**Kick-off: reception robot with a chest touchscreen**

A regional authority is tendering for robots that greet visitors in town halls, libraries and clinics and guide them to the right room. Its desks are understaffed. We plan for 100 robots a year.

**The figure.** It has a touchscreen at its chest and a head that turns 40° to each side and nods 12° each way. The picture is full HD, at least 420 mm wide, and lies wholly between 750 and 1,250 mm above the floor, so that seated visitors can use it too.

**Size.** At most 700 mm wide, 1,750 mm tall and 50 kg. It turns on the spot within an 800 mm circle.

**Duty.** It drives at 0.7 m/s or faster and runs six hours on a charge, from 24 V at an average of 48 W. It recharges without staff. The floor station is fixed: two sprung contacts, 38 mm apart, meet the robot 45 mm above the floor.

**Buildings.** Floors are level, with joints, mats and sills up to 5 mm high. There are open stairs, tables and glass walls. The robot must not drive off a stair or into a wall.

**People.** Visitors press the screen with 30 N, and some lean on its edge with 150 N. The robot must neither break nor topple. Children will touch everything, so hands must be kept from the wheels and from the moving head. Staff need an emergency stop to EN ISO 13850 that halts wheels and head but leaves the computer running.

**Service.** The authority's own technicians must reach the battery, the control board and the computer on site without taking off the body.

We build small series of machines in metal and plastics. We have no laminating shop, and hard mould tools are ruled out at this volume.

# The design

## What a foyer does to it

I work with 40 kg, or 392 N. Three cases size the structure:

- **Lean:** 150 N down on the screen's lower front edge, 250 mm ahead of the column's axis. At a corner it is worse.
- **Touch:** 30 N backward at the top of the picture, 1.12 m up.
- **Driving:** accelerating at 1 m/s² with about 8 N of drag takes 48 N, or 48 × 0.075 / 2 = 1.8 N m a wheel.

## Choices that set the layout

| Question | Taken | Alternative | Why it loses |
|---|---|---|---|
| Drive | two driven wheels | three omni-wheels | within 700 mm they stand about 310 from the middle, so each tipping edge is only 155 away; a third motor buys sideways motion that nobody needs |
| Wheel mounting | sprung wheels, six casters | fixed wheels, casters fore and aft | over a hollow a fixed wheel loses its load and its grip |
| Screen | two arms with steel inside | one bracket from the chest | a corner lean twists it with 150 × 0.267 = 40 N m, and it needs a hole in the chest |
| Large shells | rotomoulded | vacuum-formed halves | a long seam to join and fill on every shell |
| Head turn | motor beside a hollow post | motor on the axis | it blocks the way for the head's cables |

The base is a rounded triangle, 620 × 550 mm. Four casters carry it fore and aft, and one more in each front lobe widens the support to 528 mm.

## Keeping the tyres on the floor

Each 150 mm wheel hangs with its gearmotor in a trailing arm. The pivot is low, 105 mm ahead of the axle, so driving forward presses the tyre down. The spring is squeezed from 73 to 45 mm at 1.27 N/mm and gives 28 × 1.27 × 162/105 = 55 N at the tyre. The module's own weight brings that to about 80 N. The wheel can drop 12 mm and rise 8 mm.

The 60 W motor gives 0.191 × 28 × 0.8 = 4.3 N m, rated at 4.2, against the 1.8 needed on the flat. At 107 rpm the robot does 0.84 m/s. At the top of its travel the tyre carries about 104 N, 27 mm outside the gearhead's face, and a sideways skid adds 62 N at 75 mm. Together that is about 2.8 + 4.7 = 7.5 N m on its bearings, to be checked against the supplier's rating.

## A screen that people lean on

A 16 mm steel rod runs down each arm and forward to the screen. A lean at a corner loads the nearer rod with 150 × (267 + 140)/280 = 218 N. At the shoulder the lever is 238 mm. With its flat and a dowel hole the rod keeps about 378 of its 402 mm³ there, so the stress is 218 × 238 / 378 = 137 MPa, against 235 for S235.

The shoulder bracket is twisted by 218 × 0.25 = 55 N m, or about 113 MPa of shear in its 44 × 6 section, and bent by 218 × 0.098 = 21 N m, or 81 MPa. Together that equals about 212 MPa, against 355 for its S355. The mast, 40 × 40 × 2, is bent by 37.5 N m forward and 40 N m sideways; even at its 22 mm cable hole that stays near 30 MPa.

Bent rods vary. Their flats and dowel holes are therefore cut after bending, located from the hand's end, and the steel screen carrier has slots. The printed arms are only covers. A 16 mm way in each hand passes a USB-C plug.

## A head that moves near fingers

The pan motor walks its pinion round a fixed gear, 54 to 18 teeth, and gives about 1 N m. The tilt servo is rated at 2 N m. A 1.6 kg head 30 mm out of balance needs 1.6 × 9.81 × 0.03 = 0.5 N m. Panning lifts nothing, so it needs less.

The head is turned about its ear axis, so nodding hardly changes its outline. A bowl behind the neck slot leaves no more than about 3 mm of it open at full tilt, and the neck's rim is foam. A metal stop at 50° protects the cables.

## Stairs, tables and glass

A lidar looks out through a slot in the skirt. Four drop sensors above it aim at the floor at least 265 mm ahead of the front casters. In braking the tyres grip with 0.6 × 160 / (1 + 0.6 × 55/105) = 73 N. With drag that is 2 m/s², and the robot stops in 0.84² / 4 = 0.18 m. I allow 235 mm with the delays.

The skirt's sonars lie flat on its slope and look upward. They see people and table edges, not glass. Three more pairs therefore look level from the hips, 500 mm up: ahead and 37° to each side. On the round hips the halves of a pair point up to 12° apart and share 38° of their 50° beams, so together they can hear glass that stands up to 37 + 19 = 56° from square. Flatter glass throws the sound away. Glass walls must be drawn into the map.

## Large shells from soft tools

A rotomoulding strays by about 1%. Skirt, hips and torso are therefore moulded 12 mm too long and routed to length, and the cut ends float in rings or on foam.

| Pieces | Material | Process and what it asks |
|---|---|---|
| Skirt, hips, torso, head | PA6, 4 mm (head 3) | rotomoulded; even walls, openings routed |
| Arms, neck, rings, ears, crown, hatches | PA12, mostly 2 mm | nylon powder printing; bosses and ducts come free |
| Screen housing | ABS | thermoformed; drafted rim, round edges |
| Bezel and its seat | acrylic, ABS | laser-cut; flat |
| Chassis, deck, swing arms, mast | S235 | laser-cut or sawn, bent or welded; powder-coated |
| Screen carrier, shoulder brackets, skirt feet | S355 | laser-cut, brackets and feet bent |
| Arm rods | S235 | bent, then machined |
| Hubs, pan housing; pivot blocks | aluminium 6061 | turned; milled |
| Pan gear and pinion | acetal, brass | hobbed |
| Eye lenses | acrylic | turned |

Gearmotors, wheels, casters, battery, display, computer, sensors, bearings and drivers are bought.

## Power, stop and cables

The 24 V, 20 Ah pack holds 28 round 21700 cells of 5 Ah and 70 g, seven in series and four in parallel. Two deep, in three staggered rows of five, they need 142 × 119 × 59 mm of its 160 × 135 × 66 mm case, and make up 1.96 of its 2.4 kg. It feeds the base board through a fuse and the main switch. The latching stop button in the back drops two relays in series, which cut wheels, pan and tilt. A resistor then brakes the wheels, and the computer keeps running.

Motor and battery leads stay in the base. The computer's leads climb one side of the mast, the head's the other. The head's leads pass the 13 mm bore of the neck post.

## Building it and opening it again

The chassis is built and run bare, on a bench supply. Skirt, hips and torso are then lowered over the mast, and the arms enter from the sides. Screen and head follow. Battery, rear cover and the two hatches come last.

Two screws free the rear cover and two more the panel behind it; with the leads unplugged at the control board, the battery then slides out. The control board and the computer each sit behind a hatch with two screws. With the plugs drawn, four screws from below release the mast with the upper body.

## Against the brief

| Target | Verdict |
|---|---|
| 700 mm wide, 1,750 tall | met as modelled: 620 and 1,559; the wider base must make do with the 80 mm left |
| Turns within 800 mm | met so far: about 690, over the screen's lower corners; to be checked for the longer base |
| 50 kg | met by estimate: 40; the larger base adds to that; to be weighed |
| Full HD picture, 420 mm wide, at 750 to 1,250 | met: 1,920 × 1,080, 477 mm, at 866 to 1,124 |
| 0.7 m/s | met: 0.84 |
| Six hours at 48 W | met: 24 × 20 × 0.8 aged × 0.9 used / 48 = 7.2 h; 12 Ah would do only when new and drained fully: 288 Wh / 48 W = 6.0 h, with nothing left for ageing |
| Head 40° and 12° | met: 45° and 15° |
| Station contacts | met: 38 mm apart, 45 mm up; three infrared receivers in the skirt's front guide it in, and docking without staff is to be tested |
| 5 mm sills | to be tested: from rest, the front casters need about 0.75 × 146 = 110 N, plus 8 N of drag; rated thrust is 112, so it takes the motors' short peak |
| Stairs | to be tested: seen at 265 mm, stop allowed at 235 |
| Tables | to be tested: the skirt's sonars must hear a thin edge at least 235 mm before the robot reaches it |
| Glass walls | missed by the sensors where the glass stands more than 56° from square; there it depends on the map until one more level pair on each hip, turned about 74°, covers the rest. Up to 56° the level sonars must hear it in time: square glass 157 + 235 = 392 mm off. Slanted glass meets the screen's lower corner first, 187 mm outside and 166 ahead of the side sonars; the worst is 25°, with 187 × sin 25° + (166 + 235) × cos 25° = 442 mm. Both are well within their 0.25 to 3 m; to be tried on glass met at a slant |
| 150 N lean, 30 N touch | strength met for rods, brackets and mast; housing, carrier and their screws to be tested; upright, less what the sprung wheels lift: the touch tips with 34 N m against 89 − 36 = 53, a lean at the screen's corner with 150 × 0.14 = 21 against 74 − 31 = 43 |
| Hands kept away | the lidar slot is closed behind, the neck slot by the bowl; the 55 mm under the skirt stays open, a miss: a rubber apron must close it to just above the sills, yet clear the swinging casters, let the station in and let the rear drop sensor see out; to be tested |
| Emergency stop | function met by the circuit: the relays cut wheels, pan and tilt, and the computer has a feed of its own; for conformity the relay circuit's performance level, at least c, is to be worked out and the whole to be tested |
| Service on site | met with the body on: the battery, 135 mm wide and 142 up at its top, leaves by an opening 170 wide and 150 up; the 150 × 110 control board has a 170 × 150 hatch, the 102 × 146 computer one of 124 × 180 |

**Weak spots.** Shoved at 1.2 m, it topples at no more than 13% of its weight from behind (157/1,200) and 17% from the side. I would like 20%. The front casters already swing out to the skirt's lip, so the cure is a longer and, for the sides, a wider base. It must grow until every tipping edge lies more than 0.2 × 1,200 = 240 mm from the centre of gravity, since the sprung wheels help to tip it, and until it stands a 20% shove from every side; width, turning circle, weight, drop sensors and the place of the dock contacts then have to be worked out again. There is no holding brake: stopped on a ramp it would creep, so the map must keep it off ramps. It has no bumper and sees little behind, so it backs only off its station, at 0.2 m/s. A soft contact strip across the back must stop the wheels at a touch. It follows the skirt, so it has to be laid out with the larger base: its leads past the removable rear cover, and enough give for 0.2² / 4 = 0.01 m of braking and for the delays.

The larger base, the apron, the contact strip and the added hip sonars are not yet in the model that follows. Until they are built and tested, and the level sonars tried on glass, the robot can't go among visitors.

design.py (build123d, millimetres) builds the pieces and their assembly, and ends with product, the parts list, where each made piece names the folder of its shop programs. Its other words: bodies: what moves as one, the first standing still; joins: how the copies of a body hold; joints: a tree, each at 0 in the pose drawn; stops: copies that meet at the end of a range; couples: gears, screws, belts and cables; rolls: how it runs on the floor; springs: their two ends; cables: drawn only; order: each copy with the way it comes from, and how far; show: about six seconds of the product at work; along: threaded on before the wire is fixed; yearly: how many are made in a year; spec: the ratings, loads, sizes and flows of such a product; drives: what moves each axis. Part 1 of 4:

FILE: design.py
"""Reception robot with a chest touchscreen: two driven wheels, six casters, a head that pans and tilts."""
import functools
import math
from bisect import bisect

from build123d import *


SUB, CUT_TO = Mode.SUBTRACT, Mode.INTERSECT
ON_FLOOR = (Align.CENTER, Align.CENTER, Align.MIN)
HANGING = (Align.CENTER, Align.CENTER, Align.MAX)
SIDES = (1, -1)  # the robot faces -y, so its left is +x
PITCH = {2.5: 0.45, 3: 0.5, 4: 0.7, 5: 0.8, 6: 1, 8: 1.25}
CLEAR = {2.5: 2.7, 3: 3.4, 4: 4.5, 5: 5.5, 6: 6.6, 8: 9}
CONE = 0.3  # a 118 degree drill's point, in diameters


def pairs(*spots):
    return [(s * x, y) for x, y in spots for s in SIDES]


def fours(x, y):
    return pairs((x, y), (x, -y))


def polar(r, count, start=0):
    return [(r * math.cos(a), r * math.sin(a)) for a in (math.radians(start + 360 * k / count) for k in range(count))]


# Skin. Rows: height, half width, front, back, y of the widest place, fullness, share of the three lobes, x of the middle
BODY = ((55, 310, -268, 282, 7, 2, 1, 0), (95, 308, -266, 280, 7, 2, 1, 0), (135, 296, -255, 268, 6, 2, 1, 0),
        (175, 268, -232, 243, 5, 2, 0.92, 0), (220, 223, -196, 203, 3, 2, 0.7, 0), (255, 192, -170, 175, 2, 2, 0.52, 0),
        (300, 163, -145, 147, 1, 2, 0.33, 0), (345, 143, -127, 128, 0, 2, 0.16, 0), (385, 129, -116, 116, 0, 2, 0.04, 0),
        (410, 124, -112, 112, 0, 2, 0, 0), (470, 122, -110, 110, 0, 2, 0, 0), (535, 123, -111, 111, 0, 2, 0, 0),
        (605, 134, -120, 120, 0, 2, 0, 0), (675, 153, -134, 134, 0, 2, 0, 0), (735, 162, -140, 140, 0, 2, 0, 0),
        (780, 160, -135, 133, 0, 2, 0, 0), (820, 148, -121, 118, 0, 2, 0, 0), (850, 132, -105, 103, 0, 2, 0, 0))
TORSO = ((855, 124, -96, 94, -1, 2, 0, 0), (915, 109, -90, 81, -4, 2.1, 0, 0), (980, 105, -96, 77, -5, 2.2, 0, 0),
         (1050, 112, -110, 81, -5, 2.2, 0, 0), (1110, 133, -119, 84, -5, 2.3, 0, 0), (1165, 165, -123, 85, -5, 2.5, 0, 0),
         (1215, 180, -118, 85, -5, 2.6, 0, 0), (1255, 182, -102, 82, -4, 2.6, 0, 0), (1280, 172, -83, 76, -2, 2.6, 0, 0),
         (1296, 140, -64, 66, 0, 2.5, 0, 0), (1305, 96, -52, 54, 1, 2.4, 0, 0))
UPPER_ARM = ((963, 29, -56, 2, -27, 2.2, 0, 187), (1040, 31, -56, 14, -21, 2.2, 0, 189), (1110, 35, -55, 27, -14, 2.2, 0, 187),
             (1165, 48, -57, 41, -8, 2.2, 0, 175), (1215, 58, -57, 45, -6, 2.2, 0, 162), (1250, 55, -48, 40, -4, 2.2, 0, 154),
             (1272, 42, -35, 29, -3, 2.2, 0, 148), (1285, 20, -18, 14, -2, 2.2, 0, 142))
# The forearm's rows run forward: distance ahead of the column's axis, half width, underside, top, and so on
FOREARM = ((58, 31, 879, 961, 920, 2.2, 0, 183), (87, 34, 893, 980, 936, 2.2, 0, 171), (121, 36, 918, 1005, 961, 2.2, 0, 157),
           (153, 35, 948, 1028, 988, 2.2, 0, 145), (195, 33, 990, 1058, 1024, 2.2, 0, 133))
# The elbow fans about the crook: angle below level, reach, half width, x of the middle
ELBOW = ((0, 60, 29, 187), (15, 62, 29, 187), (30, 69, 29, 187), (45, 82, 30, 186), (58, 96, 30, 186), (70, 100, 30, 185), (80, 94, 31, 184), (90, 84, 31, 183))
FOREARM_RISE, FOREARM_TURN = 35, 21
HEAD = ((0, 110), (30, 107.5), (57, 100), (87, 88), (115, 74), (134, 65))  # turned about the ear axis: x, radius

WALL, HEAD_WALL, PRINT_WALL = 4, 3, 2
EDGE = 4
SKIRT_Z, KNEE_Z, WAIST_Z, TORSO_Z, SHOULDER_TOP = 55, 407, 845, 855, 1305
KNEE_WEB, KNEE_BAND, KNEE_WAVE_R, KNEE_SIDE_Z, WAIST_WEB, WAIST_BAND = 3, (386, 417), 500, 401, 3, 13
# A moulding's size strays by 1%. So each is moulded too long, conditioned, and routed to length at an open end, which floats in a ring
TRIM, END_FLOAT, SIDE_FLOAT = 12, 2.5, 1.3
SKIRT_TOP, HIP_FOOT = KNEE_Z - END_FLOAT, KNEE_Z + KNEE_WEB + END_FLOAT
# Moulded seams: round the two front lobes in plan, and over hips and torso as seen from the front (x, z, radius)
LOBE_TURNS, LOBE_GROOVE, PANEL_GROOVE, GROOVE_FLANK = (-30, -150), 0.7, 0.5, 20  # depths, and the slope of the V
HIP_SEAM, TORSO_SEAM = ((0, 660, 110), (125, 772, 80), (180, 811, 0), (180, 865, 0)), ((66, 820, 0), (66, 1146, 60), (136, 1184, 10), (151, 1320, 0))
SLOT_Z, SLOT_END_Y = (96, 124), -162
TAIL_Y, TAIL_NOTCHES, HATCH_R = 210, ((170, 150), (282, 80)), 10  # openings for the battery and for the chassis's tail: width, top
SKIRT_MOUTH = ((55, -231, 20), (85, -246, 20), (185, -246, 60), (259, -171, 8), (286, -167, 6), (295, -140, 20), (295, -66, 20), (219, 47, 20), (180, 75, 20),
               (152, 135, 20), (146, 178, 20), (140, 204, 6))  # half of the opening underneath
KNEE_HOLE, WAIST_HOLE = (170, 150, 50), (112, 92, 20)
KNEE_SCREWS, WAIST_SCREWS = [(97, 0), (-97, 0), (0, 86), (0, -86)], [(68, 0), (-68, 0), (0, 58), (0, -58)]
COVER_SCREWS, COVER_WINDOW, COVER_LIP = pairs((108, 92)), (96, 34, 102), 7
PAD_X, PAD_Z, PAD_LEAN, ARM_GAP, SHOULDER_HOLE, NECK_HOLE = 160, 1232, 7, 1.5, 60, 86
CHEST_HATCH, BOARD_HATCH, BOARD_HATCH_Z, SCREW_SINK = (124, 180, 12), (170, 150, 12), 290, 2.4  # both in the back, over host and base board
FOAM_T, FOAM_GAP, CUSHION_T = 3, 2, 10  # foam is squeezed by about a third
TORSO_PAD, TORSO_PAD_R = (100, 20), 150
# The sonars lie flush on the skin. The skirt's look up, for guests and table edges above the lidar's plane; the hips' look level, for glass walls, which are drawn into the map too
SONAR_Z, SONAR_TURNS, SONAR_PITCH, SONAR_BEZEL, SONAR_D = 168, (-90, -24, -156), 25, 29, 19
LEVEL_Z, LEVEL_TURNS = 500, (-90, -50, -130)
DOCK_EYE_Z, DOCK_EYE_PITCH, DOCK_EYE_D = 349, 20, 8
PRESENCE_Z, PRESENCE_D, CAMERA_Z, CAMERA_D = 453, 16, 1273, 8
CAMERA_RISE, CAMERA_SINK, CAMERA_NECK, CAMERA_BODY, CAMERA_BACK = 12, 2.2, 9, 13, 18  # it looks at a face 1.3 m away
STOP_Z, STOP_D, WELL_D, WELL_DEPTH, WELL_FLOOR = 1195, 22, 64, 8, 3  # 22 mm control button in the back
RIVET_NUT_D, RIVET_NUT_RIM = 7, 1

# Chassis, deck and mast
PLATE, END_PLATE, CHASSIS_T, CHASSIS_Z, DECK_Z = 5, 8, 6, 70, 180
CHASSIS_TOP, DECK_TOP = CHASSIS_Z + CHASSIS_T, DECK_Z + PLATE
CHASSIS = ((53, -226, 20), (86, -241, 20), (183, -241, 55), (290, -132, 20), (290, -72, 12), (238, -72, 8), (238, -110, 8), (170, -110, 4), (170, -152, 4),
           (160, -152, 4), (160, -67, 5), (30, -67, 8), (30, 11, 8), (160, 11, 5), (160, 102, 20), (144, 135, 20), (140, 177, 20), (137, 208, 10), (99, 246, 10))
POSTS, POST_D, POST_L = pairs((80, -122), (92, 112)), 16, DECK_Z - CHASSIS_TOP
DECK_SIZE, DECK_Y, DECK_WAYS, WAY_D = (230, 270, 25), -5, pairs((88, -78), (85, 76)), 22
MAST, MAST_WALL, MAST_R, MAST_Z, MAST_TOP = 40, 2, 4, DECK_TOP + END_PLATE, 1226
FOOT_SIZE, FOOT_SCREWS, CROSS_W, CROSS_END, TIE_HOLES = 90, fours(16, 29), 26, 10, pairs((42, 0))
TOP_SIZE, SHOULDER_SCREWS, BRACKET_SCREWS, MAST_WAY_Z = (84, 60, 12), fours(29, 13), pairs((31, 0)), 1160
DOWEL, DOWEL_HOLE, FOOT_DOWELS, SHOULDER_DOWELS = (5, 16), 5.1, pairs((34, 0)), fours(15, 15)  # ISO 2338
CROSS_HOLE, CROSS_Z, REST_PIN = (MAST + 1, MAST + 1, 2.5), (KNEE_Z - PLATE, WAIST_Z - WALL - PLATE), (4, 50)  # passes any tube to EN 10219
SKIRT_FEET = ((0, -241, -90), (241, -207, -45), (-241, -207, -135), (181, 104, 0), (-181, 104, 180))  # x, y, heading
FOOT_T, FOOT_W, FOOT_RISER, FOOT_HOLES = 2, 36, -28, (-43, -63)

# Wheels and casters
TRACK, AXLE_Y, WHEEL_D, WHEEL_W = 380, -28, 150, 40
AXLE_Z = WHEEL_D / 2
CASTERS, CASTER_D, CASTER_W, CASTER_TRAIL, CASTER_HOLES, CASTER_T = pairs((110, -206), (100, 210)), 50, 24, 16, fours(23, 16), 2.5
OUTRIGGERS = pairs((264, -105))  # a caster in each front lobe against tipping sideways
CASTER_TURNS = (0, 0, -45, 45, 90, 90)  # the plates lie along the skirt's rim
# Gearmotor, hub and suspension
FLANGE_X, GEARHEAD_D, GEARHEAD_L, MOTOR_W, MOTOR_L, ENCODER_L = 163, 56, 53, 57, 59, 15
PILOT_D, GEARHEAD_HOLES, SHAFT_D, SHAFT_END, SHAFT_KEY = 36, polar(22.5, 4, 45), 14, 36, (5, 20)  # key to DIN 6885
HUB_START, HUB_END, HUB_D, HUB_FLANGE_D, HUB_FLANGE, WHEEL_WEB, WHEEL_HOLES = 6, 37, 26, 59, (15, 23), 8, polar(23, 4, 45)
# The wheel trails a low pivot, so that driving presses it down; 80 N on the tyre, 3 N a mm, 12 mm down and 8 mm up for sills, mats and hollows in the floor
PIVOT_Y, PIVOT_Z, PIVOT_D, BUSH_D, BUSH_RIM = -133, 55, 10, 14, 1.8
SWING_T, SWING_IN, SWING_WEB_Z, SWING_RANGE, CHEEK, CHEEK_SLOT = 4, 100, 112, (-6.55, 4.3), (-14, 20, -13), (10, 44, 4)
BLOCK_X, BLOCK_SIZE, BLOCK_HOLES = (SWING_IN + FLANGE_X) / 2, (58.5, 38, 27), fours(19, 13)
SPRING_Y, SPRING_D, SPRING_WIRE, SPRING_COILS, SPRING_L, SPRING_FREE = 29, 26, 2, 8, 45, 73
SPRING_STEM, STEM_SLOT, DROOP_STOP, BUMP_STOP, STEM_TOP, CAP_T = 10, (12, 24, 6), 17, 32, 66, 4

# Lidar, battery, dock contacts and electronics
LIDAR_Y, LIDAR_D, LIDAR_H, LIDAR_HOLES, LIDAR_PLATE, LIDAR_SCREWS = -176, 76, (20, 41), polar(28, 4, 45), 92, fours(38, 38)
BATTERY, BATTERY_Y, STRAP_T, STRAP_L, STRAP_HOLES = (135, 160, 66), 38, 1.5, 56, pairs((82, 14), (82, 42))
PANEL_Y, PANEL_T, PANEL_W, PANEL_DEPTH, PANEL_HOLES = BATTERY_Y + BATTERY[1], 1.5, 132, 46, pairs((54, 23))
PANEL_PARTS = {"Main switch": (27, 22), "Fuse holder": (-4, 12), "Charge socket": (-29, 8)}  # x, thread
FUSE_HOLDER = (38, 18)  # for a 6.3 x 32 fuse: its length behind the panel's face and before it
DOCK_Y, DOCK_BLOCK, DOCK_SCREWS, CONTACTS, CONTACT_D, CONTACT_HEAD = -100, (104, 36, 20), pairs((43, 0)), pairs((19, 0)), 12, (24, 5)
# The liner closes the lidar slot behind and above, 5 to 9 mm from the skirt all round: the wall's back, its lower edge, the roof's underside, and their half outlines
LINER_T, LINER_Y, LINER_LOW, LINER_Z, LINER_W, LIDAR_NOTCH = 1.5, -156, CHASSIS_TOP + PLATE + 1, 146, 520, (LIDAR_D, 126, 4)
LINER_WALL = ((286, LINER_LOW, 4), (286, 102, 20), (275, 126, 20))
LINER_ROOF = ((241, -182, 40), (198, -217, 60), (149, -232, 80), (88, -234, 60), (55, -227, 40))
LINER_SCREWS, LINER_TAB, CLINCH_NUT = pairs((62, -143), (222, -143)), 20, (5, 6.4, 1.4, 8.7, 2)
# Drop sensors (x, y, heading). Four hang under the liner's roof and look out through the slot, at the floor 265 to 310 mm ahead of the front casters and
# 35 mm outside the outriggers; a stop from 0.84 m/s takes 235. The fifth looks 170 mm behind the rear casters; the robot backs only off its dock, at 0.2 m/s
CLIFFS, REAR_CLIFF, CLIFF_D, CLIFF_L = ((160, -191, -60), (-160, -191, -120), (110, -194, -90), (-110, -194, -90)), (0, 222, 90), 12, 16
CLIFF_FACE, CLIFF_DIP, CLIFF_SCREW = (26, 0, -16), 25, [(-14, 0)]
BOARD_T, BOARD, BOARD_Z, BOARD_HOLES, BOARD_LIFT = 1.6, (150, 110), 282, fours(70, 50) + [(0, 50), (0, -50)], 10
BOARD_PLATE, BOARD_SCREWS = (160, 120, 2), [(0, 35), (0, -35)]
POWER_PLUGS = {"battery": (-55, -42), "brake": (-8, -42), "left drive": (20, -43), "right drive": (34, -43), "head converter": (54, -46), "host converter": (-64, 4),
               "dock": (68, -2), "charge": (24, 11), "socket": (68, -26)}
PLUGS = {"presence": (-56, 49), "dock receivers": (-41, 49), "front sonars": (-25, 49), "host": (-12, 49), "head": (11, 49), "eyes": (22, 49), "12 V": (33, 49), "stop": (-57, 16),
         "left sonars": (-68, 38), "left control": (-68, 20), "right sonars": (68, 38), "right control": (68, 19), "front cliffs": (52, 49), "rear cliff": (-46, 37),
         "level sonars": (48, 28)}
EYE_PLUGS = pairs((9, 0))
DRIVER, DRIVER_X, CONVERTER, CONVERTERS, EAR_IN = (58, 96, 26), 82, (58, 74, 26), pairs((31, 87)), 6
RESISTOR, RESISTOR_Y, RESISTOR_HOLES = (50, 29, 16), -95, [(20, 10.7), (-20, -10.7)]
HOST, HOST_Z, HOST_HOLES, HOST_LIFT, HOST_PLATE, HOST_SCREWS, STANDOFF_D = (102, 146), 1040, fours(47, 69), 8, (112, 156, 2), [(0, 45), (0, -45)], 4.2

# Screen: a frame across, up and forward from the housing's back
SCREEN_W, SCREEN_H, SCREEN_T, SCREEN_R, SCREEN_Y, SCREEN_Z, SCREEN_LEAN = 535, 330, 27, 8, -205, 995, 16
TRAY_WALL, TRAY_RIM, TRAY_SLOPE, CARRIER_T, BEZEL_T = 2.5, 12, 14, 3, 2
BEZEL_GAP, SEAT_T, SEAT_GAP = 0.5, 6, 1.5  # the bezel's seat
DISPLAY, PICTURE, DISPLAY_Z = (495.6, 292.2, 14.2), (476.6, 268.1), 10.3  # 21.5 inch touch module
DISPLAY_SCREWS, HANDS, HAND_PAD, HAND_WAYS, HAND_WAY_D = fours(236, 125), pairs((140, 14)), (96, 84, 12), pairs((158, -2)), 16
HAND_HOLE, HAND_SLOT, USB_SHELL, USB_GRIP = 20, (11, 6.6, 3.3), (8.3, 2.5, 6.5), (12.4, 6.5, 20)  # the display's leads end in USB-C plugs
SCREEN = (Pos(0, SCREEN_Y, SCREEN_Z) * Rot(90 - SCREEN_LEAN, 0, 0) * Pos(0, 0, -SCREEN_T))
# Steel inside the arms
ROD_D, ROD_R, ROD_TOP, ROD_ELBOW, ROD_TAIL, ROD_SCREWS_Z, ROD_TAP = 16, 32, (187, -8, 1222), (187, -29, 885), 40, (1208, 1176), 18
HAND_THREAD = 6  # the hand screws' heads stay clear of the display's back
BRACKET_W, BRACKET_T, BRACKET_R, BRACKET_IN, BRACKET_LOW, BRACKET_Z = 44, 6, 10, 8, 1152, MAST_TOP + END_PLATE
ROD_FLAT, ROD_FLAT_END, ROD_DOWELS_Z, ROD_DOWEL_HOLE = 1.5, BRACKET_LOW - 4, (1192, 1160), DOWEL[0] + 0.02
ROD_SEAT_X = ROD_TOP[0] - ROD_D / 2 + ROD_FLAT
BULKHEADS, ARM_WAY = (963, 1105), (18, -3, HAND_WAY_D)

# Neck and head, heights within the head from the ear axis
HEAD_Z, NECK_D, NECK_TOP, COLLAR_W = 1449, (98, 85), 1341.5, 5
EAR_D, EAR_GAP, EAR_DEPTH, EAR_PEGS, EAR_PEG_D = 120, 1, 10, polar(45, 3, 90), 10
EAR_MAGNET_Z = -EAR_DEPTH - 2
POD_D, POD_FLANGE, POD_KEY, GLUE = 127, 2, (6, 3), 0.1
EAR_HOLE, EAR_SEAT_X, NECK_SLOT_W = POD_D + 2 * GLUE, HEAD[-1][0] - POD_FLANGE, 28
CROWN, CROWN_LEAN, SEAM = ((64, 33, 26), (106, 125, 0)), 4, 0.6
LOCK_ANGLE = 20  # a screw at the back locks the crown
EYE_X, EYE_Z, EYE_D, EYE_DISH, EYE_SINK, PUPIL_D, PUPIL_T = 48, -4, 46, (27, 7), 2.4, 16, 2
MOUTH_DIP, MOUTH_W, MOUTH_H, MOUTH_DEPTH = 32, 32, 9, 8
MOUTH_R = 1.6  # the corners of the smile are round
# Pan and tilt drives
PAN_RANGE, TILT_RANGE = 45, 15
PAN_STOP, STOP_PLATE_T, POST_FLATS, STOP_SLEEVE = PAN_RANGE + 5, 4, 17, (3.2, 6, 5)
SHUTTER_R, SHUTTER_D, SHUTTER_SCREWS = 105.5, 124, pairs((22, 0))
LENS_D, LENS_STEP, LENS_L, LENS_POCKET, EYE_BOARD_D, EYE_SCREWS = 42, 5, 16, (28, 4), 41, [(0, 17.5), (0, -17.5)]
NECK_FLANGE_D, NECK_SCREWS, NECK_WEB, NECK_Z = 84, [(0, 28), (0, -28)], 5, BRACKET_Z + BRACKET_T
NECK_POST_D, NECK_BORE, NECK_SPIGOT, PAN_BEARING, TILT_BEARING = 25, 13, 21, (20, 32, 7), (5, 16, 5)  # bearings 6804 and 625
GEAR_Z, GEAR_W, YOKE_Z, YOKE_T, HOUSING_D, HOUSING_L, HOUSING_RING, PAN_KEY = -80, 8, -59, 3, 46, 32, 19.5, (4, 12)
HOUSING_HOLES, STOP_HOLE = polar(HOUSING_RING, 4, 45), [(0, -HOUSING_RING)]
MODULE, GEAR_TEETH, PINION_TEETH, BACKLASH = 1.25, 54, 18, 0.12
PAN_CENTRES = MODULE * (GEAR_TEETH + PINION_TEETH) / 2
PINION_W, PINION_L, PINION_HUB, PINION_SCREW_Z, STEPPER_HOLES = 10, 18, 16, 14, fours(15.5, 15.5)  # NEMA 17
TILT_SEAT, TILT_PLAY = TILT_BEARING[1] + 0.03, 1
YOKE_X, CHEEK_X, SERVO_Y, SERVO_HOLES, HORN_HOLES = 48, 66, -10, fours(5, 24.75), polar(7, 4, 45)  # standard 40 x 20 servo
SPEAKER_WAY_X, BAFFLE_T = 88, 2.5
SPEAKER_D, SPEAKER_SCREWS, MAGNETS, MAGNET_Z = 45, [(0, 29), (0, -29)], fours(73, 36), 70
MIC_D, MIC_T, MIC_Z, MIC_PORTS, MIC_PORT_D, MIC_PINS = 70, 5, 100, polar(30, 4, 45), 2, polar(30, 2, 90)


# ---- Curves, sections and lofts

def smooth(rows, count):
    """Rows at even steps, on curves that pass through the given ones and never overshoot them."""
    steps = [math.hypot(b[0] - a[0], max(abs(v - u) for u, v in zip(a[1:], b[1:]))) for a, b in zip(rows, rows[1:])]
    rates = [[(v - u) / h for u, v in zip(a, b)] for a, b, h in zip(rows, rows[1:], steps)]
    slopes = [rates[0], *([2 * p * q / (p + q) if p * q > 0 else 0 for p, q in zip(a, b)] for a, b in zip(rates, rates[1:])), rates[-1]]
    out = []
    for i in range(count):
        s, k = i * sum(steps) / (count - 1), 0
        while k < len(steps) - 1 and s > steps[k]:
            s, k = s - steps[k], k + 1
        t, h = s / steps[k], steps[k]
        out.append([(1 + 2 * t) * (1 - t) ** 2 * a + t * (1 - t) ** 2 * h * p + t * t * (3 - 2 * t) * b + t * t * (t - 1) * h * q
                    for a, b, p, q in zip(rows[k], rows[k + 1], slopes[k], slopes[k + 1])])
    return out


def between(table, value, column=0):
    """The row of a rising table at which that column has that value."""
    i = min(max(bisect([row[column] for row in table], value), 1), len(table) - 1)
    f = (value - table[i - 1][column]) / (table[i][column] - table[i - 1][column])
    return [a + (b - a) * f for a, b in zip(table[i - 1], table[i])]


ROUND = range(90, 450, 10)


def ring(row, turns=ROUND):
    """Points of one section, at angles from +x: a full ellipse that swells into three lobes, one of them at the back."""
    z, half, front, back, widest, n, lobes, middle = row

    def unit(turn):
        t, u = math.radians(turn), math.radians(turn - 90)
        r = (abs(math.cos(t)) ** n + abs(math.sin(t)) ** n) ** (-1 / n) * (1 + lobes * (0.156 * math.cos(3 * u) - 0.011 * math.cos(6 * u)))
        return r * math.cos(t), r * math.sin(t)

    xs, ys = zip(*map(unit, range(-90, 91, 3)))
    spots = [(x / max(xs), 2 * (y - min(ys)) / (max(ys) - min(ys)) - 1) for x, y in map(unit, turns)]
    return [Vector(middle + half * x, widest + y * (back - front) / 2 + y * y * ((back + front) / 2 - widest), z) for x, y in spots]


def hoop(points):
    return Wire([Edge.make_spline(points, periodic=True, parameters=list(range(len(points) + 1)))])


@functools.cache
def net(rows):
    """A skin's lines from end to end as points with their outward normals."""
    fine = smooth(rows, 10 * len(rows))
    grid, last = [ring(row) for row in fine], len(fine) - 1
    return [[(row[j], (row[(j + 1) % len(row)] - row[j - 1]).cross(grid[min(i + 1, last)][j] - grid[max(i - 1, 0)][j]).normalized())
             for i, row in enumerate(grid)] for j in range(len(ROUND))]


@functools.cache
def inset_lines(rows, inset):
    return [[tuple(point - normal * inset) for point, normal in line] for line in net(rows)]


def section(rows, z, inset):
    return hoop([Vector(*between(line, z, 2)) for line in inset_lines(rows, inset)])


@functools.cache
def hull(rows, low, high, inset=0, count=20):
    """The solid between two heights whose side lies inset inside the skin."""
    steps = [(sum(z for x, y, z in row) / len(row), i) for i, row in enumerate(zip(*inset_lines(rows, inset)))]
    first, last = between(steps, low)[1], between(steps, high)[1]
    return Solid.make_loft([section(rows, between(steps, first + (last - first) * k / (count - 1), 1)[0], inset) for k in range(count)])


def rims(solid, *heights):
    return [e for e in solid.edges() if any(abs((e @ 0.1).Z - z) + abs((e @ 0.6).Z - z) < 0.01 for z in heights)]


@functools.cache
def moulding(rows, low, high, inset=0, break_top=True, count=40):
    """The outside of a rotomoulded shell or, with an inset, the room in it: flat ends with broken edges."""
    edge = EDGE - 0.6 * inset
    ends = [(low + inset, edge), (high - inset, -edge * break_top)]
    side = hull(rows, *(z + rise for z, rise in ends), inset, count)
    chamfers = [Solid.make_loft([section(rows, z, inset + edge), section(rows, z + rise, inset)], ruled=True) for z, rise in ends if rise]
    outer = lambda face: face.geom_type != GeomType.PLANE or any(abs(face.center().Z - z) < 0.01 for z, rise in ends)
    return Solid(Shell([face for solid in (side, *chamfers) for face in solid.faces() if outer(face)]))


def seat(rows, z, turn, aside=0):
    """The plane that touches the skin at a height and an angle, moved aside along the skin; its z points outward."""
    fine = smooth(rows, 10 * len(rows))
    a, b = ring(between(fine, z), (turn - 0.5, turn + 0.5))
    turn += aside / (b - a).length
    a, point, b = ring(between(fine, z), (turn - 0.5, turn, turn + 0.5))
    rise = ring(between(fine, z + 2), [turn])[0] - ring(between(fine, z - 2), [turn])[0]
    return Plane(point, x_dir=(b - a).normalized(), z_dir=(b - a).cross(rise)).location


def outline(corners):
    """A face through corners (x, y) or (x, y, radius)."""
    points, bends = [Vector(*c[:2]) for c in corners], []
    for i, corner in enumerate(corners):
        p, r = points[i], corner[2] if len(corner) > 2 else 0
        u, v = (points[i - 1] - p).normalized(), (points[(i + 1) % len(points)] - p).normalized()
        half = math.radians(u.get_angle(v)) / 2
        bends.append((p + u * r / math.tan(half), p + (u + v).normalized() * (r / math.sin(half) - r), p + v * r / math.tan(half)) if r else (p,))
    edges = []
    for bend, after in zip(bends, bends[1:] + bends[:1]):
        edges += [Edge.make_three_point_arc(*bend)] if len(bend) > 1 else []
        edges += [Edge.make_line(bend[-1], after[0])] if (after[0] - bend[-1]).length > 1e-6 else []
    face = Face(Wire(edges))
    return face if face.normal_at().Z > 0 else -face


def both_sides(half):
    return [*half, *[(-c[0], *c[1:]) for c in half[::-1]]]


def oblong(w, h, r=0):
    return outline(both_sides([(w / 2, -h / 2, r), (w / 2, h / 2, r)]))


def strip(middle, t, radius=None):
    """The section of a sheet t thick, bent square along this middle line; the inner radius is t unless given."""
    points, bend = [Vector(*p) for p in middle], (radius or t) + t / 2
    ways = [(b - a).normalized() for a, b in zip(points, points[1:])]
    left, right = [], []
    for p, a, b in zip(points, ways[:1] + ways, ways + ways[-1:]):
        turn, out = round(a.cross(b).Z), Vector(-a.Y - b.Y, a.X + b.X) * t / 2 / (1 + a.dot(b))
        left.append(((p + out).X, (p + out).Y, abs(turn) * (bend - turn * t / 2)))
        right.append(((p - out).X, (p - out).Y, abs(turn) * (bend + turn * t / 2)))
    return outline(left + right[::-1])


def turned(profile, mode=Mode.ADD):
    """Revolves corners (radius, z) about z, in the part that is being built."""
    revolve(Plane.XZ * outline(profile), axis=Axis.Z, mode=mode)


def pegs(spots, d, low, high, plane=Plane.XY, mode=Mode.ADD):
    with Locations(*[plane.location * Pos(x, y, low) for x, y in spots]):
        Cylinder(d / 2, high - low, align=ON_FLOOR, mode=mode)


def holes(spots, d, low, high, plane=Plane.XY):
    pegs(spots, d, low, high, plane, SUB)


def core_depth(d, depth):
    """How deep the drill's full diameter goes under a blind thread."""
    return depth + 3 * PITCH[d]


def tap_size(d):
    return {2.5: 2.05, 8: 6.8}.get(d, d - PITCH[d])


def blind_threads(spots, d, depth, plane):
    """Tapped holes that go into the part against the plane's z, and end in the drill's point."""
    r, floor = tap_size(d) / 2, core_depth(d, depth)
    section = outline([(0, 0), (d / 2, 0), (d / 2, -depth), (r, -depth), (r, -floor), (0, -floor - 2 * CONE * r)])
    with Locations(*[plane.location * Pos(x, y) for x, y in spots]):
        add(Solid.revolve(Plane.XZ * section, 360, Axis.Z), mode=SUB)


@functools.cache
def seam_lines(rows, low, high, half=None):
    """Places along the lines where the skin meets an outline as seen from the front or, without one, the planes that part the front lobes."""
    if half:
        sheets = [Face.extrude(Plane.XZ.offset(200) * edge, (0, 400, 0)) for edge in outline([*half, *[(-x, z, r) for x, z, r in half[::-1] if x]]).edges()]
    else:
        sheets = [Pos(0, AXLE_Y) * Rot(0, 0, turn) * (Plane.YZ.offset(TAIL_Y - AXLE_Y) * oblong(400, 600)) for turn in LOBE_TURNS]
    skin, lines = hull(rows, low, high, 0, 40).faces().filter_by(GeomType.BSPLINE)[0], []
    edges = sorted((edge for sheet in sheets for edge in skin.intersect(sheet) or []), key=lambda edge: (edge @ 0.5).dot(Vector(3, 2, 1)))
    for line in Wire.combine(edges, 0.01):
        count, closed = round(line.length / 7), line.is_closed
        spots = [line @ (k / count) for k in range(count + 1)]
        ways = [b - a for a, b in zip([spots[-2 * closed], *spots], [*spots[1:], spots[-1]])]
        lines.append(([Plane(spot, x_dir=way, z_dir=skin.normal_at(spot)) for spot, way in zip(spots[:count + 1 - closed], ways)], closed))
    return lines


def grooved(form, lines, depth, inset):
    """A shell's outside with a V groove along these lines or, with an inset, the room in it, where the wall follows the groove."""
    flank = math.radians(GROOVE_FLANK)
    apex, top = -depth - inset / math.cos(flank), 1 - inset
    corners = [(0, 0, apex), *[(0, s * (top - apex) / math.tan(flank), top) for s in SIDES]]
    with BuildPart() as shell:
        add(form)
        for places, closed in lines:
            rails = [Edge.make_spline([place.from_local_coords(corner) for place in places], periodic=closed, parameters=list(range(len(places) + closed))) for corner in corners]
            ends = [] if closed else [Face(Wire.make_polygon([rail @ t for rail in rails])) for t in (0, 1)]
            add(Solid(Shell([*map(Face.make_surface_from_curves, rails, rails[1:] + rails[:1]), *ends])), mode=SUB)
    return shell.part


def gear_face(teeth):
    """Involute teeth, 20 degrees, one of them on +x."""
    pitch_r = MODULE * teeth / 2
    base, root, tip = pitch_r * math.cos(math.radians(20)), pitch_r - 1.25 * MODULE, pitch_r + MODULE
    involute = lambda r: math.tan(a := math.acos(min(base / r, 1))) - a
    half = lambda r: (math.pi * MODULE / 2 - BACKLASH) / (2 * pitch_r) + involute(pitch_r) - involute(r)
    spot = lambda r, a: Vector(r * math.cos(a), r * math.sin(a))
    radii, edges = [root, max(base, root + 0.4 * MODULE), pitch_r, pitch_r + MODULE / 2, tip], []
    for k in range(teeth):
        a, step = 2 * math.pi * k / teeth, 2 * math.pi / teeth
        edges += [Edge.make_spline([spot(r, a - half(r)) for r in radii]), Edge.make_three_point_arc(spot(tip, a - half(tip)), spot(tip, a), spot(tip, a + half(tip))),
                  Edge.make_spline([spot(r, a + half(r)) for r in radii[::-1]]),
                  Edge.make_three_point_arc(spot(root, a + half(root)), spot(root, a + step / 2), spot(root, a + step - half(root)))]
    return Face(Wire(edges))


def facing(point, way, across=None):
    """The place whose z points this way."""
    return Plane(point, x_dir=across, z_dir=way).location


def up(z):
    return Plane.XY.offset(z)


def down(z):
    return Plane((0, 0, z), x_dir=(1, 0, 0), z_dir=(0, 0, -1))


def seen_from(place, part):
    """The part in the axes of the place where it stands."""
    with BuildPart() as own:
        add(part.transform_shape(Matrix(place.inverse().wrapped.Transformation())))
    return own.part


def mirrored(make):
    with BuildPart() as other:
        add(make().mirror(Plane.YZ))
    return other.part


CENTRE = [(0, 0)]
SONARS, LEVEL_SONARS = ([seat(BODY, z, turn, s * SONAR_PITCH / 2) * Rot(0, 0, 90 - 90 * s) for turn in turns for s in SIDES]
                        for z, turns in ((SONAR_Z, SONAR_TURNS), (LEVEL_Z, LEVEL_TURNS)))
DOCK_EYES = [seat(BODY, DOCK_EYE_Z, -90, k * DOCK_EYE_PITCH) for k in (-1, 0, 1)]
PRESENCE, STOP, BOARD_DOOR = seat(BODY, PRESENCE_Z, -90), seat(TORSO, STOP_Z, 90), seat(BODY, BOARD_HATCH_Z, 90)
CAMERA = Pos(seat(TORSO, CAMERA_Z, -90).position) * Rot(90 - CAMERA_RISE, 0, 0)
CHEST = Plane((0, 0, HOST_Z), x_dir=(-1, 0, 0), z_dir=(0, 1, 0))
CHEST_SCREWS = [seat(TORSO, HOST_Z + s * (CHEST_HATCH[1] / 2 - 6), 90) for s in SIDES]
DOOR = Plane(BOARD_DOOR).offset(-60)
DOOR_SCREWS = [seat(BODY, (BOARD_DOOR * Pos(0, s * (BOARD_HATCH[1] / 2 - 6), 5)).position.Z, 90) for s in SIDES]
TAIL = Plane((0, TAIL_Y, 0), x_dir=(1, 0, 0), z_dir=(0, -1, 0))
PADS = [Plane((s * PAD_X, 0, PAD_Z), x_dir=(0, s, 0), z_dir=(s * math.cos(math.radians(PAD_LEAN)), 0, -math.sin(math.radians(PAD_LEAN)))) for s in SIDES]
ROD = [Vector(ROD_TOP), Vector(ROD_ELBOW), *[(SCREEN * Pos(*HANDS[0], TRAY_WALL - back)).position for back in (ROD_TAIL, 0)]]
ROD_WAY = (ROD[0] - ROD[1]).normalized()
FOREARMS = [Pos(0, -FOREARM[0][0], UPPER_ARM[0][0]) * Rot(-FOREARM_RISE, 0, 0) * Rot(0, 0, -s * FOREARM_TURN) for s in SIDES]


def on_rod(z):
    return ROD[1] + ROD_WAY * (z - ROD[1].Z) / ROD_WAY.Z


def eye_place(s):
    profile = smooth([(-x, r) for x, r in HEAD[:0:-1]] + list(HEAD), 80)
    r, slope = between(profile, EYE_X)[1], (between(profile, EYE_X - 10)[1] - between(profile, EYE_X + 10)[1]) / 20
    normal = Vector(s * slope, -1, EYE_Z / r).normalized()
    return facing(Vector(s * EYE_X, -r, EYE_Z) - normal * EYE_SINK, normal, Vector(0, 0, 1).cross(normal))


EYES = [eye_place(s) for s in SIDES]
EARS = [facing((s * HEAD[-1][0], 0, 0), (s, 0, 0), (0, s, 0)) for s in SIDES]
LOCK = Rot(LOCK_ANGLE - 90, 0, 0) * Pos(0, 0, HEAD[0][1] - 0.5)
MOUTH = Rot(90 + MOUTH_DIP, 0, 0) * Pos(0, 0, HEAD[0][1])
CROWN_PLACE = Rot(-CROWN_LEAN, 0, 0)


# ---- Shells

@functools.cache
def skirt_form(inset=0):
    form = moulding(BODY, SKIRT_Z, SKIRT_TOP + TRIM, inset).split(TAIL.offset(inset), Keep.TOP)
    return grooved(form, seam_lines(BODY, SKIRT_Z - 1, SKIRT_TOP), LOBE_GROOVE, inset)


def make_skirt():
    with BuildPart() as skirt:
        add(skirt_form())
        add(skirt_form(WALL), mode=SUB)
        split(bisect_by=up(SKIRT_TOP), keep=Keep.BOTTOM)
        extrude(up(SKIRT_Z - 1) * outline(both_sides(SKIRT_MOUTH)), WALL + 2, mode=SUB)
        extrude(DOOR * oblong(*BOARD_HATCH), 100, mode=SUB)
        for wide, top in TAIL_NOTCHES:
            extrude(Pos(0, TAIL_Y - WALL - 2, SKIRT_Z - 1) * oblong(wide, 2 * HATCH_R, HATCH_R), top - SKIRT_Z + 1, mode=SUB)
        with Locations((0, SLOT_END_Y, SLOT_Z[0])):  # lidar slot
            Box(700, 150, SLOT_Z[1] - SLOT_Z[0], align=(Align.CENTER, Align.MAX, Align.MIN), mode=SUB)
        with Locations(*SONARS):
            Cylinder(SONAR_D / 2, 4 * WALL, mode=SUB)
        with Locations(*DOCK_EYES):
            Cylinder(DOCK_EYE_D / 2, 4 * WALL, mode=SUB)
        holes([foot[:2] for foot in SKIRT_FEET], RIVET_NUT_D, SKIRT_Z - 1, SKIRT_Z + WALL + 1)
        holes(COVER_SCREWS, RIVET_NUT_D, -1, WALL + 1, TAIL)
    return skirt.part


def make_service_cover():
    """The rear lobe's tip, which comes off for the battery. It is open underneath for the rear casters and the drop sensor."""
    top, (wide, high, window_z) = 230, COVER_WINDOW
    with BuildPart() as cover:
        add(moulding(BODY, SKIRT_Z, top, 0, False, 20).split(TAIL.offset(-SEAM), Keep.BOTTOM))
        with BuildPart(mode=SUB):
            add(hull(BODY, SKIRT_Z + 3, top, PRINT_WALL + 0.3).split(TAIL.offset(5), Keep.BOTTOM))
            holes(COVER_SCREWS, 16, -60, -RIVET_NUT_RIM, TAIL)
        extrude(Face(section(BODY, SKIRT_Z + 4, COVER_LIP)), 5, dir=(0, 0, -1), mode=SUB)
        holes(COVER_SCREWS, CLEAR[5], -10, 0, TAIL)
        holes(COVER_SCREWS, 11, -60, -RIVET_NUT_RIM - 4, TAIL)
        extrude(TAIL * Pos(0, window_z, -30) * oblong(wide, high, 10), -60, mode=SUB)
    return cover.part


@functools.cache
def knee_ring():
    """Lies on the knee plate, and centres the open ends of skirt and column. In two halves"""
    low, high = KNEE_BAND
    with BuildPart() as band:
        add(hull(BODY, low, high, -SIDE_FLOAT - 1.7, 6))
        add(hull(BODY, low - 1, KNEE_Z, -SIDE_FLOAT, 5), mode=SUB)
        add(hull(BODY, KNEE_Z + KNEE_WEB, high + 1, -SIDE_FLOAT, 4), mode=SUB)
        holes([(0, KNEE_SIDE_Z - KNEE_WAVE_R)], 2 * KNEE_WAVE_R, -150, 150, Plane.YZ)
        extrude(up(KNEE_Z - 1) * oblong(*KNEE_HOLE), KNEE_WEB + 2, mode=SUB)
        holes(KNEE_SCREWS, CLEAR[5], KNEE_Z - 1, high)
    return band.part


def half_of(whole, keep):
    with BuildPart() as half:
        add(whole)
        split(bisect_by=Plane.XZ, keep=keep)
    return half.part


def make_knee_ring_front():
    return half_of(knee_ring(), Keep.TOP)


def make_knee_ring_back():
    return half_of(knee_ring(), Keep.BOTTOM)


@functools.cache
def hip_form(inset=0):
    return grooved(moulding(BODY, HIP_FOOT - TRIM, WAIST_Z, inset), seam_lines(BODY, HIP_FOOT, WAIST_Z, HIP_SEAM), PANEL_GROOVE, inset)


def make_hip_column():
    with BuildPart() as hip:
        add(hip_form())
        add(hip_form(WALL), mode=SUB)
        split(bisect_by=up(HIP_FOOT))
        extrude(up(WAIST_Z - WALL - 1) * oblong(*WAIST_HOLE), WALL + 2, mode=SUB)
        holes(WAIST_SCREWS, CLEAR[5], WAIST_Z - WALL - 1, WAIST_Z + 1)
        with Locations(PRESENCE):
            Cylinder(PRESENCE_D / 2, 4 * WALL, mode=SUB)
        with Locations(*LEVEL_SONARS):
            Cylinder(SONAR_D / 2, 4 * WALL, mode=SUB)
    return hip.part


WAIST_AXES, WAIST_Y = (TORSO[0][1], (TORSO[0][3] - TORSO[0][2]) / 2), TORSO[0][4]


def make_waist_ring():
    """A shallow cup, in which the torso's open foot floats."""
    with BuildPart() as waist:
        with BuildSketch():
            with Locations((0, WAIST_Y)):
                Ellipse(*(axis + SIDE_FLOAT + PRINT_WALL for axis in WAIST_AXES))
        extrude(amount=WAIST_BAND)
        with BuildSketch(up(WAIST_WEB)):
            with Locations((0, WAIST_Y)):
                Ellipse(*(axis + SIDE_FLOAT for axis in WAIST_AXES))
        extrude(amount=WAIST_BAND, mode=SUB)
        with BuildSketch(up(WAIST_BAND - 1)):
            with Locations((0, WAIST_Y)):
                Ellipse(*(axis + SIDE_FLOAT for axis in WAIST_AXES))
        with BuildSketch(up(WAIST_BAND)):
            with Locations((0, WAIST_Y)):
                Ellipse(*(axis + SIDE_FLOAT + 1 for axis in WAIST_AXES))
        loft(mode=SUB)
        extrude(oblong(*WAIST_HOLE), WAIST_WEB, mode=SUB)
        holes(WAIST_SCREWS, CLEAR[5], 0, WAIST_WEB)
    return waist.part


def make_torso_pad():
    """Lies under the torso's rim and presses it up against the neck."""
    edge = WAIST_AXES[1] + 0.5
    with BuildPart() as pad:
        extrude(Pos(0, edge - TORSO_PAD[1] / 2) * oblong(*TORSO_PAD), CUSHION_T)
        pegs([(0, edge - TORSO_PAD_R)], 2 * TORSO_PAD_R, 0, CUSHION_T, mode=CUT_TO)
    return pad.part


@functools.cache
def torso_form(inset=0):
    form = moulding(TORSO, TORSO_Z - TRIM, SHOULDER_TOP, inset, False)
    for pad in PADS:  # a flat under each upper arm
        form -= Solid.extrude(pad.offset(-inset) * oblong(400, 400), pad.z_dir * 60)
    return grooved(form, seam_lines(TORSO, TORSO_Z - TRIM - 1, SHOULDER_TOP, TORSO_SEAM), PANEL_GROOVE, inset)


def make_torso():
    with BuildPart() as torso:
        add(torso_form())
        add(torso_form(WALL), mode=SUB)
        split(bisect_by=up(TORSO_Z))
        holes(CENTRE, NECK_HOLE, SHOULDER_TOP - WALL - 1, SHOULDER_TOP + 1)
        with Locations(*PADS):
            Cylinder(SHOULDER_HOLE / 2, 4 * WALL, mode=SUB)
        with Locations(CAMERA):
            Cylinder(CAMERA_D / 2, 5 * WALL, mode=SUB)
        with Locations(STOP):
            Cylinder(WELL_D / 2, 4 * WALL, mode=SUB)
        extrude(CHEST * oblong(*CHEST_HATCH), 150, mode=SUB)
    return torso.part


def make_stop_well():
    """A flat seat for the stop button."""
    r, bore, bottom, rim = WELL_D / 2 - 0.2, STOP_D / 2 + 0.25, -WELL_DEPTH - WELL_FLOOR, GLUE + PRINT_WALL
    with BuildPart() as well:
        turned([(bore, bottom), (r - 3, bottom), (r, -WALL - 1), (r, GLUE), (r + 4, GLUE), (r + 4, rim, 1), (r - 2.5, rim, 1), (r - 5, -WELL_DEPTH, 2), (bore, -WELL_DEPTH)])
    return well.part


def make_camera_seat():
    """A wedge behind the sloping chest that aims the camera at a guest's face."""
    with BuildPart() as wedge:
        pegs(CENTRE, CAMERA_BODY + 8, -CAMERA_BACK, 2, Plane(CAMERA))
        add(torso_form(WALL + GLUE), mode=CUT_TO)
        holes(CENTRE, CAMERA_BODY + 0.4, -CAMERA_BACK, 0.5 - CAMERA_NECK, Plane(CAMERA))
        holes(CENTRE, CAMERA_D + 0.4, -CAMERA_BACK, 2, Plane(CAMERA))
    return seen_from(CAMERA, wedge.part)


def hatch(form, plane, size, screws):
    """Lies flush in a shell."""
    wide, high, r = size
    with BuildPart() as lid:
        extrude(plane * oblong(wide - 2 * SEAM, high - 2 * SEAM, r - SEAM), 150)
        add(form(), mode=CUT_TO)
        add(form(WALL), mode=SUB)
        for screw in map(Plane, screws):
            holes(CENTRE, 3.2, -2 * WALL, 0, screw)
            holes(CENTRE, 6.2, -SCREW_SINK, 2, screw)
    return lid.part


def make_chest_hatch():
    return hatch(torso_form, CHEST, CHEST_HATCH, CHEST_SCREWS)


def make_board_hatch():
    return seen_from(BOARD_DOOR, hatch(skirt_form, DOOR, BOARD_HATCH, DOOR_SCREWS))


def hatch_ledge(form, place, outward):
    """Glued behind the rim of a hatch, for its screw."""
    with BuildPart() as ledge:
        extrude(place * Pos(0, 6 * outward) * oblong(40, 24, 4), -3 * WALL)
        add(form(WALL + GLUE), mode=CUT_TO)
        holes(CENTRE, 2.3, -3 * WALL, 0, Plane(place))
    return ledge.part


def make_upper_hatch_ledge():
    return hatch_ledge(torso_form, CHEST_SCREWS[0], 1)


def make_lower_hatch_ledge():
    return hatch_ledge(torso_form, CHEST_SCREWS[1], -1)


def make_upper_skirt_ledge():
    return hatch_ledge(skirt_form, DOOR_SCREWS[0], 1)


def make_lower_skirt_ledge():
    return hatch_ledge(skirt_form, DOOR_SCREWS[1], -1)


@functools.cache
def make_left_upper_arm():
    low, high = UPPER_ARM[0][0], UPPER_ARM[-1][0]
    with BuildPart() as arm:
        add(hull(UPPER_ARM, low, high))
        with BuildPart(mode=SUB):
            add(hull(UPPER_ARM, low + WALL, high - PRINT_WALL, PRINT_WALL))
            with Locations((ROD_TOP[0], 0, BULKHEADS[1])):
                Box(150, 150, WALL, align=ON_FLOOR, mode=SUB)
        split(bisect_by=PADS[0].offset(ARM_GAP))
        for z in BULKHEADS:  # the rod and the screen's lead with its plug pass two bulkheads
            along = Plane(on_rod(z), x_dir=(1, 0, 0), z_dir=ROD_WAY)
            holes(CENTRE, ROD_D + 0.4, -2, WALL + 2, along)
            holes([ARM_WAY[:2]], ARM_WAY[2], -2, WALL + 2, along)
    return arm.part


def elbow_ring(row, inset):
    angle, reach, half, middle = row
    crook, near, far = Vector(0, -FOREARM[0][0], UPPER_ARM[0][0]), 2 + inset, reach - 1.3 * inset
    return hoop([crook + p.rotate(Axis.X, -angle) for p in ring((0, half - inset, near, far, (near + far) / 2, 2.2, 0, middle))])


def elbow_form(inset):
    return Solid.make_loft([elbow_ring(row, inset) for row in smooth(ELBOW, 7)])


@functools.cache
def make_left_elbow():
    with BuildPart() as elbow:
        add(elbow_form(0))
        add(elbow_form(PRINT_WALL), mode=SUB)
        extrude(Face(elbow_ring(ELBOW[-1], PRINT_WALL - 0.7)), 2, dir=(0, 1, 0), mode=SUB)  # blunts the inner edge
        holes([(-FOREARM[0][0], UPPER_ARM[0][0])], 28, ROD_TOP[0] - 26, ROD_TOP[0] + 14, Plane.YZ)  # the crook is open for the rod
    return elbow.part


@functools.cache
def make_left_forearm():
    first, last, (wide, high, thick) = FOREARM[0][0], FOREARM[-1][0], HAND_PAD
    back, forward = Plane(SCREEN), Rot(90, 0, 0)
    with BuildPart() as arm:
        add(forward * hull(FOREARM, first, last, 0, 8))
        split(bisect_by=back.offset(-1), keep=Keep.BOTTOM)
        with BuildPart() as hand:  # lies flat on the screen's back
            with BuildSketch(back):
                with Locations(HANDS[0]):
                    RectangleRounded(wide, high, high / 2 - 2)
            extrude(amount=-thick)
            fillet(hand.faces().sort_by(Axis(back.origin, back.z_dir))[0].edges(), thick - 3)
        add((forward * hull(FOREARM, first - 1, last, PRINT_WALL, 8)).split(back.offset(1 - thick), Keep.BOTTOM), mode=SUB)
        with BuildPart(mode=SUB):  # the palm is hollow round a boss for the rod
            extrude(back * Pos(*HANDS[0]) * oblong(wide - 12, high - 12, high / 2 - 8), 1 + PRINT_WALL - thick)
            holes(HANDS[:1], ROD_D + 6, -thick, 0, back)
        holes(HANDS[:1], ROD_D + 0.4, -thick, 1, back)
        holes(HAND_WAYS[:1], HAND_WAY_D, -thick, 1, back)
    return seen_from(FOREARMS[0], arm.part)


def make_right_upper_arm():
    return mirrored(make_left_upper_arm)


def make_right_elbow():
    return mirrored(make_left_elbow)


def make_right_forearm():
    return mirrored(make_left_forearm)


def tray_section(inset):
    """The screen housing's outside or, with an inset, its inside: a sloped back and a drafted rim."""
    shrink, lean = TRAY_SLOPE + inset * 0.42, 0.04 * TRAY_RIM
    levels = [(inset, shrink), (SCREEN_T - TRAY_RIM + inset * 0.4, lean + inset), (SCREEN_T, inset)]
    solid = Solid.make_loft([(up(z) * oblong(SCREEN_W - 2 * d, SCREEN_H - 2 * d, SCREEN_R - inset)).outer_wire() for z, d in levels], ruled=True)
    return solid.fillet(SCREEN_R - inset, rims(solid, levels[0][0], levels[1][0]))


def make_screen_housing():
    with BuildPart() as tray:
        add(tray_section(0))
        add(tray_section(TRAY_WALL), mode=SUB)
        holes(HANDS, HAND_HOLE, -1, 5)
        holes(HAND_WAYS, HAND_WAY_D, -1, 5)
        holes(DISPLAY_SCREWS, CLEAR[4], -1, 5)
    return tray.part

def make_screen_bezel():
    gap = TRAY_WALL + BEZEL_GAP
    with BuildPart() as bezel:
        with BuildSketch():
            RectangleRounded(SCREEN_W - 2 * gap, SCREEN_H - 2 * gap, SCREEN_R - gap)
            Rectangle(PICTURE[0] + 0.6, PICTURE[1] + 0.6, mode=SUB)
        extrude(amount=BEZEL_T)
    return bezel.part


def make_bezel_seat():
    """Cemented into the housing's rim, level with the display's frame: the bezel lies on it out to its edge."""
    gap = TRAY_WALL + BEZEL_GAP
    with BuildPart() as frame:
        with BuildSketch():
            RectangleRounded(SCREEN_W - 2 * gap, SCREEN_H - 2 * gap, SCREEN_R - TRAY_WALL)
            RectangleRounded(DISPLAY[0] + 2 * SEAT_GAP, DISPLAY[1] + 2 * SEAT_GAP, SEAT_GAP, mode=SUB)
        extrude(amount=SEAT_T)
    return frame.part


def make_neck():
    """Stands on the torso and holds it down; two pillars reach the neck flange."""
    (foot, top), high, drop = (d / 2 for d in NECK_D), NECK_TOP - CUSHION_T - SHOULDER_TOP, SHOULDER_TOP - NECK_Z - PLATE
    spigot, bore = NECK_HOLE / 2 - 0.4, NECK_POST_D / 2 + 0.25
    with BuildPart() as neck:
        turned([(bore, 0), (spigot - 3, 0), (spigot - 3, -6), (spigot - 1, -6), (spigot, -5), (spigot, 0), (foot, 0), (top + 1, 18, 60), (top, high),
                (top - COLLAR_W, high), (top - COLLAR_W, high - 2), (top - 1.5, high - 6), (top + 0.5, NECK_WEB), (bore, NECK_WEB)])
        pegs(NECK_SCREWS, 12, -drop, 0)
        holes(NECK_SCREWS, CLEAR[4], -drop, NECK_WEB)
    return neck.part


def make_neck_collar():
    """The neck ends in foam, so that no hard edge comes within 12 mm of the slot in the nodding head."""
    with BuildPart() as collar:
        Cylinder(NECK_D[1] / 2, CUSHION_T, align=ON_FLOOR)
        holes(CENTRE, NECK_D[1] - 2 * COLLAR_W, 0, CUSHION_T)
    return collar.part


def head_profile(inset):
    curve = Edge.make_spline([Vector(*p) for p in [(-x, r) for x, r in HEAD[:0:-1]] + list(HEAD)])
    points = [(curve @ t) - Vector(0, 0, 1).cross(curve % t) * inset for t in (k / 18 for k in range(19))]
    a, b = points[0], points[-1]
    return Face(Wire([Edge.make_spline(points), *Wire.make_polygon([b, (b.X, 0), (a.X, 0), a], close=False).edges()]))


@functools.cache
def head_form(inset=0):
    return Rot(130, 0, 0) * Solid.revolve(Rot(180, 0, 0) * head_profile(inset), 360, Axis.X)


def crown_outline(less=0):
    return outline(both_sides([(x - less, z + less, r) for x, z, r in CROWN]))


def crown_room(less=0):
    return CROWN_PLACE * Solid.extrude(Plane.XZ.offset(150) * crown_outline(less), (0, 300, 0))


def smile():
    with BuildSketch() as mouth:
        with BuildLine():
            ThreePointArc((-MOUTH_W / 2, 3), (0, 3 - MOUTH_H), (MOUTH_W / 2, 3))
            ThreePointArc((-MOUTH_W / 2, 3), (0, 3.5), (MOUTH_W / 2, 3))
        make_face()
        fillet(mouth.vertices(), MOUTH_R)
    return mouth.face()


def neck_slot():
    """Its ends meet the neck post a degree beyond the tilt range."""
    return oblong(NECK_SLOT_W, NECK_POST_D + 2 * HEAD[0][1] * math.sin(math.radians(TILT_RANGE)) + 1, NECK_SLOT_W / 2)


def make_head_shell():
    with BuildPart() as head:
        add(head_form())
        add(head_form(HEAD_WALL), mode=SUB)
        add(crown_room(), mode=SUB)
        for side in map(Plane, EARS):  # seat, bore and notch of an ear pod are routed to size
            split(bisect_by=side.offset(-POD_FLANGE), keep=Keep.BOTTOM)
            holes(CENTRE, EAR_HOLE, -EAR_DEPTH, 1, side)
            extrude(side * Pos(0, -POD_D / 2) * oblong(POD_KEY[0], 20), -POD_FLANGE - POD_KEY[1], mode=SUB)
        for eye in map(Plane, EYES):
            holes(CENTRE, EYE_D, -LENS_L, 6, eye)
        extrude(MOUTH * Pos(0, 0, 1) * smile(), -MOUTH_DEPTH - 2, mode=SUB)
        extrude(up(-HEAD[0][1] - 1) * neck_slot(), 18, mode=SUB)
    return head.part


def make_crown_seat():
    """Glued under the rim of the head's opening, with two of the crown's magnets."""
    x, y = MAGNETS[0]
    with BuildPart() as shelf:
        half = [(x + 15, 6 - y, 6), (x - 6, 6 - y, 2), (x - 6, -y - 6, 2), (x + 42, -y - 6, 0)]
        extrude(up(MAGNET_Z) * outline([*half, *[(u, -v, r) for u, v, r in half[::-1]]]), -6)
        add(head_form(HEAD_WALL + GLUE), mode=CUT_TO)
        holes([(x, y), (x, -y)], 6.2, MAGNET_Z - 3, MAGNET_Z)
    return shelf.part


def make_crown_catch():
    """Glued inside the back of the head, for the crown's screw."""
    with BuildPart() as catch:
        revolve(Rot(LOCK_ANGLE - 24, 0, 0) * outline(both_sides([(10, HEAD[0][1] - 10), (10, HEAD[0][1])])), Axis.X, 28)
        add(head_form(HEAD_WALL + GLUE), mode=CUT_TO)
        holes(CENTRE, 2.3, -12, 0, Plane(LOCK))
    return catch.part


def make_mouth_insert():
    """Lines the smile, and closes it at the back."""
    with BuildPart() as insert:
        extrude(up(-MOUTH_DEPTH) * oblong(MOUTH_W + 6, MOUTH_H + 10, 4), -PRINT_WALL)
        extrude(up(-MOUTH_DEPTH) * Face(smile().outer_wire().offset_2d(-GLUE)), MOUTH_DEPTH - 1.2, dir=(0, 0, 1))
        extrude(Face(smile().outer_wire().offset_2d(-GLUE - 1)), MOUTH_DEPTH, dir=(0, 0, -1), mode=SUB)
    return insert.part


def ear_pod(cheek, floor):
    """A speaker's baffle and chamber, whose end lies on the tilt axis and carries the head. A flange sets its depth and a key its turn."""
    tip, bore, back = cheek - HEAD[-1][0], SPEAKER_D / 2 + 0.5, -EAR_DEPTH - BAFFLE_T
    rim, cup, edge = POD_D / 2, EAR_D / 2 + EAR_GAP, HEAD[-1][1]
    with BuildPart() as pod:
        turned([(0, tip), (16.5, tip), (bore + PRINT_WALL, back - 1.5), (bore + PRINT_WALL, back), (rim - 1, back), (rim, back + 1),
                (rim, -POD_FLANGE), (edge + 1, -POD_FLANGE), (edge, 0), (cup, 0), (cup, -EAR_DEPTH), (0, -EAR_DEPTH)])
        extrude(up(-POD_FLANGE) * Pos(0, 1 - edge) * oblong(POD_KEY[0] - 0.2, 3.6), 0.3 - POD_KEY[1])
        pegs(SPEAKER_SCREWS, 9, -EAR_DEPTH - 11, back)
        pegs(EAR_PEGS, EAR_PEG_D + 4, EAR_MAGNET_Z - 5, back)
        turned([(0, tip + floor), (14.5, tip + floor), (bore, back - 1.5), (bore, 0), (0, 0)], SUB)
        holes(SPEAKER_SCREWS, 2.3, -EAR_DEPTH - 9, 0)
        holes(EAR_PEGS, EAR_PEG_D + 0.6, EAR_MAGNET_Z, 0)
        holes(EAR_PEGS, 6.2, EAR_MAGNET_Z - 3, 0)
        holes([(0, SPEAKER_WAY_X - HEAD[-1][0])], 8, -30, 0, Plane.XZ)
    return pod.part


def make_left_ear_pod():
    with BuildPart() as pod:
        add(ear_pod(CHEEK_X, 4))
        holes(HORN_HOLES, CLEAR[3], CHEEK_X - HEAD[-1][0], 0)
    return pod.part


def make_right_ear_pod():
    """The bearing slides into a reamed seat without a shoulder, and is bonded where it meets the stub."""
    with BuildPart() as pod:
        add(ear_pod(CHEEK_X + TILT_PLAY, TILT_BEARING[2] + 2))
        holes(CENTRE, TILT_SEAT, CHEEK_X - HEAD[-1][0], 0)
    return pod.part


def make_neck_shutter():
    """A bowl under the pan gear that closes the head's slot against fingers at every tilt."""
    with BuildPart() as shutter:
        Sphere(SHUTTER_R)
        with BuildPart(mode=SUB):
            Sphere(SHUTTER_R - PRINT_WALL)
            holes(SHUTTER_SCREWS, 10, -SHUTTER_R, GEAR_Z)
        pegs(CENTRE, SHUTTER_D, -SHUTTER_R - 1, GEAR_Z, mode=CUT_TO)
        holes(CENTRE, NECK_POST_D + 0.8, -SHUTTER_R - 1, GEAR_Z)
        holes(SHUTTER_SCREWS, 3.2, -SHUTTER_R, GEAR_Z)
        holes(SHUTTER_SCREWS, 6.5, -SHUTTER_R, GEAR_Z - PRINT_WALL)
    return shutter.part
